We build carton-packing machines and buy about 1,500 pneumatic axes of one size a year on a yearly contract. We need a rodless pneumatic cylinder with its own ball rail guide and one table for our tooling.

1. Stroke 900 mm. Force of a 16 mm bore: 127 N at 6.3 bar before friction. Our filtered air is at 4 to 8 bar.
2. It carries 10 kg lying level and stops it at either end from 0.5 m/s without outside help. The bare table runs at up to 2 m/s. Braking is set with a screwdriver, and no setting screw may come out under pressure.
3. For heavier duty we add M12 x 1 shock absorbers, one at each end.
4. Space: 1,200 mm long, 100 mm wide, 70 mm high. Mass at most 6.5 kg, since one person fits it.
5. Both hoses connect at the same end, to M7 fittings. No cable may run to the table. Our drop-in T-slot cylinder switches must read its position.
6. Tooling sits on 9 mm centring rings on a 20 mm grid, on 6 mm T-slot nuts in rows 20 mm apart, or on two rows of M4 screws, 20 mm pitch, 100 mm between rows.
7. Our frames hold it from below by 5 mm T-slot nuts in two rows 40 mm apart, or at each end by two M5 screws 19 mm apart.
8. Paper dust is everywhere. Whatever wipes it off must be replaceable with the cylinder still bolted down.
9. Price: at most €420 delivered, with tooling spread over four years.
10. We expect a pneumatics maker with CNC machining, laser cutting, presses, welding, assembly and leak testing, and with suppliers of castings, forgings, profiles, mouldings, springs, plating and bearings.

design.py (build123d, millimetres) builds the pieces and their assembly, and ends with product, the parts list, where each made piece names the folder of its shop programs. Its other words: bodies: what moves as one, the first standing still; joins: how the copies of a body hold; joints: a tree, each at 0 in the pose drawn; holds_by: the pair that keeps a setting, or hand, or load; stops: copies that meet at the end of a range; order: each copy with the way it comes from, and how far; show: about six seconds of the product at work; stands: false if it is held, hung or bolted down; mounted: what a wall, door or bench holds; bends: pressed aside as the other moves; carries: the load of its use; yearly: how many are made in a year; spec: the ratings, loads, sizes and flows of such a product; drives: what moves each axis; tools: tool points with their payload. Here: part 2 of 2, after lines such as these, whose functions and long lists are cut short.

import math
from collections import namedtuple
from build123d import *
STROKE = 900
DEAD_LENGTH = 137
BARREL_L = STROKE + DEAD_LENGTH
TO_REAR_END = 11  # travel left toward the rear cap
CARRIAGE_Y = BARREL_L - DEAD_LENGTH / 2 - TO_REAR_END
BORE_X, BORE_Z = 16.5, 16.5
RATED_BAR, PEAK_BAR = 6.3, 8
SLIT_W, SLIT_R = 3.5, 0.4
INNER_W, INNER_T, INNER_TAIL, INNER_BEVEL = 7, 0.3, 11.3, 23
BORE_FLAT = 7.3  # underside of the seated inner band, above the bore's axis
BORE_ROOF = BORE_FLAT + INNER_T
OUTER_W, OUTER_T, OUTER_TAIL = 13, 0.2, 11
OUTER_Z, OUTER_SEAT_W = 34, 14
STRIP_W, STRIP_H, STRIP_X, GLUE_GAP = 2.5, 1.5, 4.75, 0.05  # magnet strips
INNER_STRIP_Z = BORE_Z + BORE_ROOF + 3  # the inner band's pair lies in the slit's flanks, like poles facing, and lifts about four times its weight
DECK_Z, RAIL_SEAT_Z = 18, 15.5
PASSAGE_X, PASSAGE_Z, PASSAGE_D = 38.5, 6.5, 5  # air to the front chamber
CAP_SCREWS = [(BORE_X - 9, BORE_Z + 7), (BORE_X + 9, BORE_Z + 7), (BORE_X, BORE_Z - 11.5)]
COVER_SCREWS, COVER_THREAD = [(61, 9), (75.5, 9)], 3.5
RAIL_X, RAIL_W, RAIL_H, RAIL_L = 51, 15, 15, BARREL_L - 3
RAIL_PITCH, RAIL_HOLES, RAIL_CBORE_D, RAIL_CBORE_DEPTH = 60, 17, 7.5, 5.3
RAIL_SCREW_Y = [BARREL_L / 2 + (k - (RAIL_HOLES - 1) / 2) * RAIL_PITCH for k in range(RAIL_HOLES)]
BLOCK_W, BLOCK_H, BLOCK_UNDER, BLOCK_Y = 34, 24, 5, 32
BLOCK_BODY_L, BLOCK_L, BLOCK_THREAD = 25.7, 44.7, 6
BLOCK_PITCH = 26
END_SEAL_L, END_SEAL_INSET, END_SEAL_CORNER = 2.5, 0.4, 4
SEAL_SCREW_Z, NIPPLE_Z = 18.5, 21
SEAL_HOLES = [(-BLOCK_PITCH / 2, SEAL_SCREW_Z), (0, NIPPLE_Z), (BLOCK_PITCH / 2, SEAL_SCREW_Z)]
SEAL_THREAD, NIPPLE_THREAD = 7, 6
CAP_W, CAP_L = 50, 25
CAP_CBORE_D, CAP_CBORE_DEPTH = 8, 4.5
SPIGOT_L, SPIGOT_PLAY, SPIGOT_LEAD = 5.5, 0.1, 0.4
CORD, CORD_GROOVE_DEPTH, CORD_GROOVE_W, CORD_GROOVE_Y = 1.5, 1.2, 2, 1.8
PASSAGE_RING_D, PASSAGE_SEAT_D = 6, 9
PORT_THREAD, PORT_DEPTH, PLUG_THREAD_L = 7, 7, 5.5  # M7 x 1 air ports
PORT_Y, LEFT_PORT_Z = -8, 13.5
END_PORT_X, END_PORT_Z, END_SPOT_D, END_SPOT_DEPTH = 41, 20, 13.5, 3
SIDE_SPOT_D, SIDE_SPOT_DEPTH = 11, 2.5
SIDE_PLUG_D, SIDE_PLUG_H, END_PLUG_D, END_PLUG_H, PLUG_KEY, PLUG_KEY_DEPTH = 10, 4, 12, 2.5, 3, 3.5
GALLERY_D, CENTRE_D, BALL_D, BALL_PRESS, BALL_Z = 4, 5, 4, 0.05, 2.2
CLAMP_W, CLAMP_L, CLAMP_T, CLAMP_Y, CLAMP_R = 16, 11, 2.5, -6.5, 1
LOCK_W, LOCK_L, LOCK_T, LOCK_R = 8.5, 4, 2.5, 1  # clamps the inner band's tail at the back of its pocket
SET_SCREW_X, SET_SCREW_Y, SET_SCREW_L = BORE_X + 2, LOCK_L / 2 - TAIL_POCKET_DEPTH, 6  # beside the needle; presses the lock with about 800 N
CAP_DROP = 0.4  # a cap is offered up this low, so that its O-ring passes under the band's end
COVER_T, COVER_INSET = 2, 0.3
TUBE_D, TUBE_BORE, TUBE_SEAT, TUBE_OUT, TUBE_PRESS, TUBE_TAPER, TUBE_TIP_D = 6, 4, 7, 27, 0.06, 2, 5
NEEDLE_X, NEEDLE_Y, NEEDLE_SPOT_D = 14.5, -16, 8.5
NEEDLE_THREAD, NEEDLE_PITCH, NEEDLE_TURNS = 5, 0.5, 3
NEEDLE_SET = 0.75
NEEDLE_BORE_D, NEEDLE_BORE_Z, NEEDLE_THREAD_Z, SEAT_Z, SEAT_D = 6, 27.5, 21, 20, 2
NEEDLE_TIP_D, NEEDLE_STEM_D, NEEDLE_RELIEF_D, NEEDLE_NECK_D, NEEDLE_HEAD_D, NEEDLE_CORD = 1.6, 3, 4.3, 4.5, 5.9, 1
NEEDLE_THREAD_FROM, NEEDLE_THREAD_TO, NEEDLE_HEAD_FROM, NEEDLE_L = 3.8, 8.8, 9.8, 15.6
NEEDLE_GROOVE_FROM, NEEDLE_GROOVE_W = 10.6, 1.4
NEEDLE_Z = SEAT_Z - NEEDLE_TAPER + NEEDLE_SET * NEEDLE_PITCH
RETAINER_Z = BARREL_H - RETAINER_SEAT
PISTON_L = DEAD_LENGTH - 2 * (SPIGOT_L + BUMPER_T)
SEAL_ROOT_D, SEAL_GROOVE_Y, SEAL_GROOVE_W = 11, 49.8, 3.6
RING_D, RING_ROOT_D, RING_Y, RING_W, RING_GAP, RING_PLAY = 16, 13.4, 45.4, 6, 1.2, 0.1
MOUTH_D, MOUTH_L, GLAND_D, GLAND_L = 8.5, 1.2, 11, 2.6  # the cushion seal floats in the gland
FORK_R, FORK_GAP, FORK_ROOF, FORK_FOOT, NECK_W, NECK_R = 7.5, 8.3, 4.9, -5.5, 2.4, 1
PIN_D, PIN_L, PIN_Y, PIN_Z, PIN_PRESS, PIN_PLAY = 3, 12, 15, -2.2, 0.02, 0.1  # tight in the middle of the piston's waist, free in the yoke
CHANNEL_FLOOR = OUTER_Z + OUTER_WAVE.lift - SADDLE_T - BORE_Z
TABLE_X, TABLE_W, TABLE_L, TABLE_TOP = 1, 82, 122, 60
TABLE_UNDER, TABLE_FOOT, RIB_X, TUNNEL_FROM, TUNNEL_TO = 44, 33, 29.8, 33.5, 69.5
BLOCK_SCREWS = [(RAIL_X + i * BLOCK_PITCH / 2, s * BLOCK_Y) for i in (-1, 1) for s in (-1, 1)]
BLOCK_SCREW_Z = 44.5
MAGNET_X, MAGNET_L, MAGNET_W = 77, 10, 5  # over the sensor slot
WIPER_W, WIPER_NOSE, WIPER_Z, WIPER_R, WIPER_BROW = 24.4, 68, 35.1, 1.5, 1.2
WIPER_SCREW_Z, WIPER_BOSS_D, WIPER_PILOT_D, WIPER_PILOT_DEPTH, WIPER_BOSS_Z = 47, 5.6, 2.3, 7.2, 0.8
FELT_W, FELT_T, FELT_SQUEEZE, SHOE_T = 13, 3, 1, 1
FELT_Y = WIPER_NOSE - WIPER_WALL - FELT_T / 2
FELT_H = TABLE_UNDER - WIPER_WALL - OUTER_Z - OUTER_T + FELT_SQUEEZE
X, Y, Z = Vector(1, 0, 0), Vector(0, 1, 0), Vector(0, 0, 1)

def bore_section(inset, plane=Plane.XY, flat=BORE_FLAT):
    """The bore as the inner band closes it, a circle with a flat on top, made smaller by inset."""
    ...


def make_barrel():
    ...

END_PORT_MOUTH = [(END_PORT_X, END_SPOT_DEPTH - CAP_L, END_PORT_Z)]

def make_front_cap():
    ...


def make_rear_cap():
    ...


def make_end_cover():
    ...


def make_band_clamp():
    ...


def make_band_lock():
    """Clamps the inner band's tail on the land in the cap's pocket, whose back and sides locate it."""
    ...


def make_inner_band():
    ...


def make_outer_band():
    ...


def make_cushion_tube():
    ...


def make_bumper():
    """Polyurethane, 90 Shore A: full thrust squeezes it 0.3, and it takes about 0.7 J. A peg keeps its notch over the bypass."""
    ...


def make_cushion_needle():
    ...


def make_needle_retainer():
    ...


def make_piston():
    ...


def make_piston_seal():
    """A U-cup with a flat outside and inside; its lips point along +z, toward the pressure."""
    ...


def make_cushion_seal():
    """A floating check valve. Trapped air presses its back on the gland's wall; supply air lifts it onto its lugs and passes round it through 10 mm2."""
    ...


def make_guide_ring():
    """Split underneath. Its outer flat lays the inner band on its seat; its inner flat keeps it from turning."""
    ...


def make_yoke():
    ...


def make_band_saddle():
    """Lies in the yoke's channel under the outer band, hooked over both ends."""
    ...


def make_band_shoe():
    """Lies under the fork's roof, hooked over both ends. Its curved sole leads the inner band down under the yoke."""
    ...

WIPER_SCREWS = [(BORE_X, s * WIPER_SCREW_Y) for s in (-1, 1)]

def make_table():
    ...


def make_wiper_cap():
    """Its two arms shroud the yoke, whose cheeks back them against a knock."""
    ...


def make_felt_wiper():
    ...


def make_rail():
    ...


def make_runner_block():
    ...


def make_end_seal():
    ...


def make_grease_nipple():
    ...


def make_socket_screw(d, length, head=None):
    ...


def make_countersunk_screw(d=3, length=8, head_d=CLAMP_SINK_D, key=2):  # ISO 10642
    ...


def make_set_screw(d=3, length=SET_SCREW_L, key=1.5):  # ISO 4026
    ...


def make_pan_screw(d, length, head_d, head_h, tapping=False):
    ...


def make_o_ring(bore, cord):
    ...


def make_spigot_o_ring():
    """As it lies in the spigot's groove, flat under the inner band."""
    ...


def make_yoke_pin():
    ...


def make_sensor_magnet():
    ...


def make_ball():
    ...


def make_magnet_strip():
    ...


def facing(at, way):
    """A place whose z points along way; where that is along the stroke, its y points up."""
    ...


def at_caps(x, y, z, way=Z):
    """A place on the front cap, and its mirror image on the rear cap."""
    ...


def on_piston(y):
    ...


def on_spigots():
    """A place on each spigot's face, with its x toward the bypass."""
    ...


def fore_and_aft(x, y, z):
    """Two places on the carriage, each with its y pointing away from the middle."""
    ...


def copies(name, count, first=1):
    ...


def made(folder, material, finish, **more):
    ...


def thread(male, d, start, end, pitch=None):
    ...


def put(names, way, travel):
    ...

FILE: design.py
def cap_steps(cap, n, inward):
    """What both caps are fitted with before they go on the barrel."""
    return [
        {"put": [cap]},
        put([f"Sealing ball-{n}"], -Z, 10),
        put([f"Bumper-{n}"], inward, 10),
        put([f"Cushion tube-{n}"], inward, 15),
        put([f"Spigot O-ring-{n}"], inward, 35),
        put([f"Passage O-ring-{n}"], inward, 10),
        {"group": f"needle {n}", "steps": [{"put": [f"Cushion needle-{n}"]}, put([f"Needle O-ring-{n}"], Z, 10)]},
        put([f"@needle {n}"], Z, 20),
        put([f"Needle retainer-{n}"], Z, 10)]


def offer_cap(group, outward):
    return {"put": [group], "path": [list(outward * (SPIGOT_L + 0.5)), [0, 0, -CAP_DROP], list(outward * 40)]}


if __name__ == "__main__":
    end_cover, band_clamp, needle_retainer = make_end_cover(), make_band_clamp(), make_needle_retainer()
    cushion_tube, cushion_needle, cushion_seal = make_cushion_tube(), make_cushion_needle(), make_cushion_seal()
    piston_seal, guide_ring, wiper_cap, felt_wiper = make_piston_seal(), make_guide_ring(), make_wiper_cap(), make_felt_wiper()
    runner_block, end_seal, grease_nipple, magnet_strip = make_runner_block(), make_end_seal(), make_grease_nipple(), make_magnet_strip()
    cap_screw, rail_screw, block_screw, seal_screw = (make_socket_screw(*size) for size in ((4, 30), (4, 16), (4, 10), (3, 8)))
    side_plug = make_socket_screw(PORT_THREAD, PLUG_THREAD_L, (SIDE_PLUG_D, SIDE_PLUG_H, PLUG_KEY, PLUG_KEY_DEPTH))
    end_plug = make_socket_screw(PORT_THREAD, PLUG_THREAD_L, (END_PLUG_D, END_PLUG_H, PLUG_KEY, PLUG_KEY_DEPTH))
    clamp_screw, set_screw = make_countersunk_screw(), make_set_screw()
    cover_screw, wiper_screw = make_pan_screw(COVER_THREAD, 8, 7, 2.6), make_pan_screw(2.9, 9.5, 5.5, 2.4, tapping=True)
    spigot_ring, passage_ring, needle_ring = make_spigot_o_ring(), make_o_ring(PASSAGE_RING_D, CORD), make_o_ring(NEEDLE_NECK_D, NEEDLE_CORD)
    yoke_pin, band_lock, bumper, ball = make_yoke_pin(), make_band_lock(), make_bumper(), make_ball()
    strip_seats = [Location((BORE_X + s * STRIP_X, BARREL_L / 2, OUTER_Z)) for s in (-1, 1)]
    strip_seats += [Location((BORE_X + s * SLIT_W / 2, BARREL_L / 2, INNER_STRIP_Z), (0, -90 * s, 0)) for s in (-1, 1)]
    seal_faces = fore_and_aft(RAIL_X, BLOCK_Y + BLOCK_L / 2 + END_SEAL_L, RAIL_SEAT_Z)
    clamp_z = OUTER_Z + OUTER_T

    assembly = Compound(children=[
        Location((0, 0, 0)) * make_barrel(),  # Barrel-1
        Location((0, 0, 0)) * make_front_cap(),  # Front cap-1
        Location((0, BARREL_L, 0)) * make_rear_cap(),  # Rear cap-1
        *[at_caps(x, CAP_CBORE_DEPTH - CAP_L, z, -Y)[end] * cap_screw for end in (0, 1) for x, z in CAP_SCREWS],  # Cap screw
        *[place * cushion_tube for place in on_spigots()],  # Cushion tube
        *[place * bumper for place in on_spigots()],  # Bumper
        *[place * spigot_ring for place in at_caps(BORE_X, CORD_GROOVE_Y + CORD_GROOVE_W / 2, BORE_Z, Y)],  # Spigot O-ring
        *[place * passage_ring for place in at_caps(PASSAGE_X, -CORD_GROOVE_DEPTH / 2, PASSAGE_Z, Y)],  # Passage O-ring
        *[place * cushion_needle for place in at_caps(NEEDLE_X, NEEDLE_Y, NEEDLE_Z)],  # Cushion needle
        *[place * needle_ring for place in at_caps(NEEDLE_X, NEEDLE_Y, NEEDLE_Z + NEEDLE_GROOVE_FROM + NEEDLE_GROOVE_W / 2)],  # Needle O-ring
        *[place * needle_retainer for place in at_caps(NEEDLE_X, NEEDLE_Y, RETAINER_Z)],  # Needle retainer
        facing(END_PORT_MOUTH[0], -Y) * end_plug,  # End plug-1
        facing((0, PORT_Y, LEFT_PORT_Z), -X) * side_plug,  # Side plug-1
        facing((CAP_W - SIDE_SPOT_DEPTH, PORT_Y, PASSAGE_Z), X) * side_plug,  # Side plug-2
        *[place * ball for place in at_caps(PASSAGE_X, PORT_Y, BALL_Z)],  # Sealing ball
        *[facing((0, y, 0), -Y) * end_cover for y in (0, BARREL_L + COVER_T)],  # End cover
        *[at_caps(x, -COVER_T, z, -Y)[end] * cover_screw for end in (0, 1) for x, z in COVER_SCREWS],  # Cover screw
        Location((BORE_X, 0, BORE_Z + BORE_FLAT + INNER_T / 2)) * make_inner_band(),  # Inner band-1
        *[place * band_lock for place in at_caps(BORE_X, SET_SCREW_Y, BORE_Z + BORE_ROOF)],  # Band lock
        *[place * set_screw for place in at_caps(SET_SCREW_X, SET_SCREW_Y, BORE_Z + BORE_ROOF + LOCK_T + SET_SCREW_L)],  # Band set screw
        *[place * magnet_strip for place in strip_seats],  # Magnet strip
        Location((BORE_X, 0, OUTER_Z + OUTER_T / 2)) * make_outer_band(),  # Outer band-1
        *[place * band_clamp for place in at_caps(BORE_X, CLAMP_Y, clamp_z)],  # Band clamp
        *[place * clamp_screw for place in at_caps(BORE_X, CLAMP_Y, clamp_z + CLAMP_T)],  # Clamp screw
        Location((RAIL_X, BARREL_L / 2, RAIL_SEAT_Z)) * make_rail(),  # Rail-1
        *[Location((RAIL_X, y, RAIL_SEAT_Z + RAIL_H - RAIL_CBORE_DEPTH)) * rail_screw for y in RAIL_SCREW_Y],  # Rail screw
        *[place * runner_block for place in fore_and_aft(RAIL_X, BLOCK_Y, RAIL_SEAT_Z)],  # Runner block
        *[place * end_seal for place in seal_faces],  # Block seal
        *[place * facing((s * BLOCK_PITCH / 2, 0, SEAL_SCREW_Z), Y) * seal_screw for place in seal_faces for s in (-1, 1)],  # Block seal screw
        *[place * facing((0, 0, NIPPLE_Z), Y) * grease_nipple for place in seal_faces],  # Grease nipple
        Location((BORE_X, CARRIAGE_Y, BORE_Z)) * make_piston(),  # Piston-1
        *[place * piston_seal for place in on_piston(SEAL_GROOVE_Y)],  # Piston seal
        *[place * guide_ring for place in on_piston(RING_Y)],  # Guide ring
        *[place * cushion_seal for place in on_piston(PISTON_L / 2 - MOUTH_L - GLAND_L)],  # Cushion seal
        Location((BORE_X, CARRIAGE_Y, BORE_Z)) * make_yoke(),  # Yoke-1
        *[facing((BORE_X - PIN_L / 2, CARRIAGE_Y + s * PIN_Y, BORE_Z + PIN_Z), X) * yoke_pin for s in (-1, 1)],  # Yoke pin
        Location((BORE_X, CARRIAGE_Y, BORE_Z + CHANNEL_FLOOR)) * make_band_saddle(),  # Band saddle-1
        Location((BORE_X, CARRIAGE_Y, BORE_Z + FORK_ROOF), (0, 180, 0)) * make_band_shoe(),  # Band shoe-1
        Location((0, CARRIAGE_Y, 0)) * make_table(),  # Table-1
        *[Location((x, CARRIAGE_Y + y, BLOCK_SCREW_Z)) * block_screw for x, y in BLOCK_SCREWS],  # Block screw
        *[place * wiper_cap for place in fore_and_aft(BORE_X, 0, WIPER_Z)],  # Wiper cap
        *[facing((BORE_X, CARRIAGE_Y + s * (FELT_Y - FELT_T / 2), clamp_z + FELT_H / 2), s * Y) * felt_wiper for s in (-1, 1)],  # Felt wiper
        *[Location((x, CARRIAGE_Y + y, WIPER_SCREW_Z)) * wiper_screw for x, y in WIPER_SCREWS],  # Wiper screw
        Location((MAGNET_X, CARRIAGE_Y, TABLE_FOOT)) * make_sensor_magnet(),  # Sensor magnet-1
    ])

ANODISED = "#d0d1cd anodised aluminium"
PORT_STUD = [thread(True, PORT_THREAD, [0, 0, 0], [0, 0, -PLUG_THREAD_L])]
NEWTONS_A_BAR = bore_section(0).area / 10
NEEDLE_SHUT = -360 * NEEDLE_SET
NEEDLE_WIDE = NEEDLE_SHUT + 360 * NEEDLE_TURNS
NEEDLES = [("front needle", 1, "Front cap-1", NEEDLE_Y), ("rear needle", 2, "Rear cap-1", BARREL_L - NEEDLE_Y)]
PAYLOAD_KG = 10

product = {
    "name": "Rodless pneumatic cylinder with ball rail guide, 16 x 900",
    "yearly": 1500,
    "pieces": {
        "Barrel": made("barrel", "aluminium 6063-T6", ANODISED),
        **{name: made(folder, "aluminium 6063-T6", ANODISED, threads=[thread(False, NEEDLE_THREAD, [NEEDLE_X, y, NEEDLE_BORE_Z], [NEEDLE_X, y, NEEDLE_THREAD_Z], NEEDLE_PITCH)])
           for name, folder, y in (("Front cap", "front_cap", NEEDLE_Y), ("Rear cap", "rear_cap", -NEEDLE_Y))},
        "Table": made("table", "aluminium 6063-T6", ANODISED),
        "Yoke": made("yoke", "aluminium 6061-T6", ANODISED),
        "Piston": made("piston", "aluminium 6061-T6", "aluminium"),
        "Piston seal": made("piston_seal", "TPU", "#d9b44a plastic"),
        "Cushion seal": made("cushion_seal", "TPU", "#d9b44a plastic"),
        "Bumper": made("bumper", "TPU", "#d9b44a plastic"),
        "Guide ring": made("guide_ring", "acetal (POM)", "white plastic", flexible=True),
        "Cushion tube": made("cushion_tube", "brass C360", "brass"),
        "Cushion needle": made("cushion_needle", "brass C360", "nickel", threads=[thread(True, NEEDLE_THREAD, [0, 0, NEEDLE_THREAD_FROM], [0, 0, NEEDLE_THREAD_TO], NEEDLE_PITCH)]),
        "Needle retainer": made("needle_retainer", "brass C360", "nickel"),
        "Inner band": made("inner_band", "stainless spring steel 301", "#adaca7 stainless steel", flexible=True),
        "Band lock": made("band_lock", "stainless steel 304", "stainless steel"),
        "Band shoe": made("band_shoe", "acetal (POM)", "white plastic"),
        "Outer band": made("outer_band", "stainless spring steel 301", "#adaca7 stainless steel", flexible=True),
        "Band clamp": made("band_clamp", "aluminium 5052-H32", "#e6e6e2 anodised aluminium"),
        "Band saddle": made("band_saddle", "acetal (POM)", "white plastic"),
        "Wiper cap": made("wiper_cap", "acetal (POM)", "black plastic"),
        "Felt wiper": made("felt_wiper", "felt", "grey felt"),
        "End cover": made("end_cover", "ABS", "black plastic"),
        "Rail": {"bought": f"ball guide rail size 15 x {RAIL_L}, hardened and ground", "material": "bearing steel 100Cr6", "finish": "#a6a69f steel", "grams": 1500},
        "Runner block": {"bought": "recirculating ball runner block size 15, slim-line, short", "material": "bearing steel 100Cr6", "finish": "steel", "grams": 100,
                         "threads": [thread(False, 4, [s * BLOCK_PITCH / 2, 0, BLOCK_H], [s * BLOCK_PITCH / 2, 0, BLOCK_H - BLOCK_THREAD]) for s in (-1, 1)]
                         + [thread(False, 3, [x, BLOCK_L / 2, z], [x, BLOCK_L / 2 - SEAL_THREAD, z]) for x, z in SEAL_HOLES]},
        "Block seal": {"bought": "front scraper plate for a size 15 runner block", "material": "acetal (POM)", "finish": "#6b6c66 plastic", "grams": 2},
        "Block seal screw": {"bought": "ISO4762 M3x8", "finish": "blackened steel"},
        "Grease nipple": {"bought": "grease nipple M3", "material": "steel", "finish": "zinc steel", "grams": 1, "threads": [thread(True, 3, [0, 0, 0], [0, 0, -NIPPLE_THREAD])]},
        "Rail screw": {"bought": "ISO4762 M4x16", "finish": "blackened steel"},
        "Block screw": {"bought": "ISO4762 M4x10"},
        "Cap screw": {"bought": "ISO4762 M4x30", "finish": "zinc steel"},
        "Clamp screw": {"bought": "ISO10642 M3x8", "finish": "zinc steel"},
        "Band set screw": {"bought": "ISO4026 M3x6"},
        "Cover screw": {"bought": "pan head screw M3.5 x 8, DIN 7985", "material": "steel", "finish": "zinc steel", "grams": 1, "threads": [thread(True, COVER_THREAD, [0, 0, 0], [0, 0, -8])]},
        "Wiper screw": {"bought": "TAPPING 2.9x9.5"},
        "Yoke pin": {"bought": f"ISO2338 {PIN_D}x{PIN_L}"},
        "Sealing ball": {"bought": "BALL 4"},
        "Sensor magnet": {"bought": "block magnet 10 x 5 x 5, N45, magnetised along its length", "material": "NdFeB", "finish": "nickel", "grams": 1.9},
        "Magnet strip": {"bought": "ferrite magnet strip 2.5 x 1.5, cut to length", "material": "bonded ferrite", "finish": "#33302e plastic", "grams": 14},
        "Spigot O-ring": {"bought": "O-ring 13.5 x 1.5 NBR 70", "material": "rubber NBR", "finish": "black rubber", "grams": 0.1},
        "Passage O-ring": {"bought": "ORING 6x1.5", "material": "rubber NBR"},
        "Needle O-ring": {"bought": "ORING 4.5x1", "material": "rubber NBR"},
        "Side plug": {"bought": "blanking plug M7 with captive sealing ring", "material": "brass", "finish": "nickel", "grams": 4, "threads": PORT_STUD},
        "End plug": {"bought": "flat-head blanking plug M7 with captive sealing ring", "material": "brass", "finish": "nickel", "grams": 4, "threads": PORT_STUD},
    },
    "bodies": {
        "frame": ["Barrel-1"],
        "carriage": ["Table-1", "Piston-1", "Yoke-1", "Band saddle-1", "Band shoe-1", "Sensor magnet-1", *copies("Block screw", 4), *copies("Block seal screw", 4),
                     *[copy for name in ("Runner block", "Block seal", "Grease nipple", "Piston seal", "Guide ring", "Cushion seal", "Yoke pin", "Wiper cap", "Felt wiper", "Wiper screw") for copy in copies(name, 2)]],
        **{name: [f"Cushion needle-{n}", f"Needle O-ring-{n}"] for name, n, cap, y in NEEDLES},
    },
    # Tubes and retainers are pressed in with retaining compound, and the machine screws are set with thread locker
    "joins": [
        ["Cushion tube-1", "Front cap-1", "press"], ["Cushion tube-2", "Rear cap-1", "press"],
        ["Sealing ball-1", "Front cap-1", "press"], ["Sealing ball-2", "Rear cap-1", "press"],
        ["Needle retainer-1", "Front cap-1", "press"], ["Needle retainer-2", "Rear cap-1", "press"],
        ["Yoke pin-1", "Piston-1", "press"], ["Yoke pin-2", "Piston-1", "press"],
        *[[strip, "Barrel-1", "glue"] for strip in copies("Magnet strip", 4)], ["Sensor magnet-1", "Table-1", "glue"],
    ],
    "joints": [
        {"name": "stroke", "type": "slide", "on": "frame", "moves": "carriage", "at": [BORE_X, CARRIAGE_Y, BORE_Z], "axis": [0, 1, 0], "range": [TO_REAR_END - STROKE, TO_REAR_END]},
        *[{"name": name, "type": "screw", "on": "frame", "moves": name, "at": [NEEDLE_X, y, SEAT_Z], "axis": [0, 0, 1], "pitch": NEEDLE_PITCH,
           "range": [NEEDLE_SHUT, NEEDLE_WIDE], "holds_by": [f"Needle O-ring-{n}", cap]} for name, n, cap, y in NEEDLES],
    ],
    "stops": [
        {"joint": "stroke", "at": TO_REAR_END - STROKE, "between": ["Piston-1", "Bumper-1"]},
        {"joint": "stroke", "at": TO_REAR_END, "between": ["Piston-1", "Bumper-2"]},
        *[{"joint": name, "at": NEEDLE_SHUT, "between": [f"Cushion needle-{n}", cap]} for name, n, cap, y in NEEDLES],
        *[{"joint": name, "at": NEEDLE_WIDE, "between": [f"Cushion needle-{n}", f"Needle retainer-{n}"]} for name, n, cap, y in NEEDLES],
    ],
    # Both waves travel with the carriage. Piston, yoke and wiper caps bend the bands through their rings, shoe, saddle and felts
    "bends": [
        *[["Inner band-1", copy] for copy in ("Band shoe-1", "Piston-1", "Yoke-1", *copies("Guide ring", 2), *copies("Piston seal", 2))],
        *[["Outer band-1", copy] for copy in ("Band saddle-1", "Yoke-1", *copies("Wiper cap", 2), *copies("Felt wiper", 2))],
    ],
    # Supply: air at 4 to 8 bar from the user's 5/2 valve, hoses and fittings. The rear cap's left M7 port feeds the rear chamber, its
    # end port the front chamber through the barrel's passage. There is no electric part; the sensor magnet works the user's switches.
    # The forces are the piston's, as catalogues give them; seals and bands take some 20 N of them.
    "drives": [{"joint": "stroke", "by": ["Barrel-1", "Piston-1"], "rated": round(RATED_BAR * NEWTONS_A_BAR), "peak": round(PEAK_BAR * NEWTONS_A_BAR), "speed": 2000, "brake": False}],
    "tools": [{"on": "Table-1", "at": [TABLE_X + TABLE_W / 2, CARRIAGE_Y, TABLE_TOP], "payload_kg": PAYLOAD_KG}],
    "carries": [{"on": ["Table-1"], "newtons": 10 * PAYLOAD_KG}],
    "stands": False,
    "mounted": ["Barrel-1"],  # bolted into a machine, whose builder guards the closing gaps between table and ears
    "order": [
        {"put": ["Barrel-1"]},
        *[{"put": [f"Magnet strip-{n}"], "path": [[s * (SLIT_W + STRIP_H) / 2, 0, 0], [0, 0, 15]]} for n, s in ((3, 1), (4, -1))],
        put(copies("Magnet strip", 2), Z, 10),
        put(["Rail-1"], Z, 30),
        put(copies("Rail screw", RAIL_HOLES), Z, 30),
        *[step for n, out in ((1, -Y), (2, Y)) for step in (
            {"group": f"block {n}", "steps": [
                {"put": [f"Runner block-{n}"]},
                put([f"Block seal-{n}"], out, 10),
                put([*copies("Block seal screw", 2, 2 * n - 1), f"Grease nipple-{n}"], out, 20)]},
            put([f"@block {n}"], Y, 160))],
        {"group": "piston", "steps": [
            {"put": ["Piston-1"]},
            *[put([f"{name}-{n}"], out, 20) for n, out in ((1, -Y), (2, Y)) for name in ("Guide ring", "Piston seal", "Cushion seal")],
            put(["Inner band-1"], Z, 15),
            put(["Band shoe-1"], Z, 15),
            put(["Yoke-1"], Z, 20),
            put(copies("Yoke pin", 2), X, 20)]},
        put(["@piston"], Y, BARREL_L + 20),
        put(["Band saddle-1"], Z, 15),
        put(copies("Band lock", 2), Z, 15),
        put(["End cover-1"], -Y, 30),
        put(copies("Cover screw", 2), -Y, 15),
        put(["End cover-2"], Y, 30),
        put(copies("Cover screw", 2, 3), Y, 15),
        {"group": "front cap", "steps": [*cap_steps("Front cap-1", 1, Y), put(["End plug-1"], -Y, 15), put(["Side plug-1"], -X, 10), put(["Side plug-2"], X, 10)]},
        offer_cap("@front cap", -Y),
        put(copies("Cap screw", 3), -Y, 40),
        {"group": "rear cap", "steps": cap_steps("Rear cap-1", 2, -Y)},
        offer_cap("@rear cap", Y),
        put(copies("Cap screw", 3, 4), Y, 40),
        put(copies("Band set screw", 2), Z, 15),
        put(["Outer band-1"], Z, 30),
        put(copies("Band clamp", 2), Z, 20),
        put(copies("Clamp screw", 2), Z, 20),
        {"group": "table", "steps": [
            {"put": ["Table-1"]},
            put(["Sensor magnet-1"], -Z, 10),
            put(["Wiper cap-1"], -Z, 15),
            put(["Wiper cap-2"], -Z, 15),
            put(copies("Wiper screw", 2), Z, 25),
            put(copies("Felt wiper", 2), -Z, 15)]},
        put(["@table"], Z, 30),
        put(copies("Block screw", 4), Z, 30),
    ],
    "show": [
        {"move": {"stroke": TO_REAR_END - STROKE}, "seconds": 1.5},
        {"move": {"stroke": TO_REAR_END}, "seconds": 1.5},
        {"move": {"stroke": TO_REAR_END - STROKE}, "seconds": 1.5},
        {"move": {"stroke": 0}, "seconds": 1.5},
    ],
    "spec": {
        "size": [TABLE_X + TABLE_W + SIDE_PLUG_H, BARREL_L + 2 * CAP_L, TABLE_TOP],
        "grams": 5850,
        "mates": [["Front cap-1", "M12x1"], ["Rear cap-1", "M12x1"], ["Front cap-1", "M5"], ["Rear cap-1", "M5"], ["Rear cap-1", "M7x1"], ["Table-1", "M4"]],
        "loads": [{"in": "Barrel-1", "bar": PEAK_BAR}, {"joint": "stroke", "newtons": round(PEAK_BAR * NEWTONS_A_BAR)}],
        "flows": [
            {"of": "air", "bar": PEAK_BAR, "in": [END_PORT_X, BARREL_L + CAP_L - 2, END_PORT_Z], "out": [BORE_X, DEAD_LENGTH, BORE_Z], "bore": 3},
            {"of": "air", "bar": PEAK_BAR, "in": [2, BARREL_L - PORT_Y, LEFT_PORT_Z], "out": [BORE_X, BARREL_L - SPIGOT_L - TUBE_OUT - 2, BORE_Z], "bore": 3},
        ],
    },
}
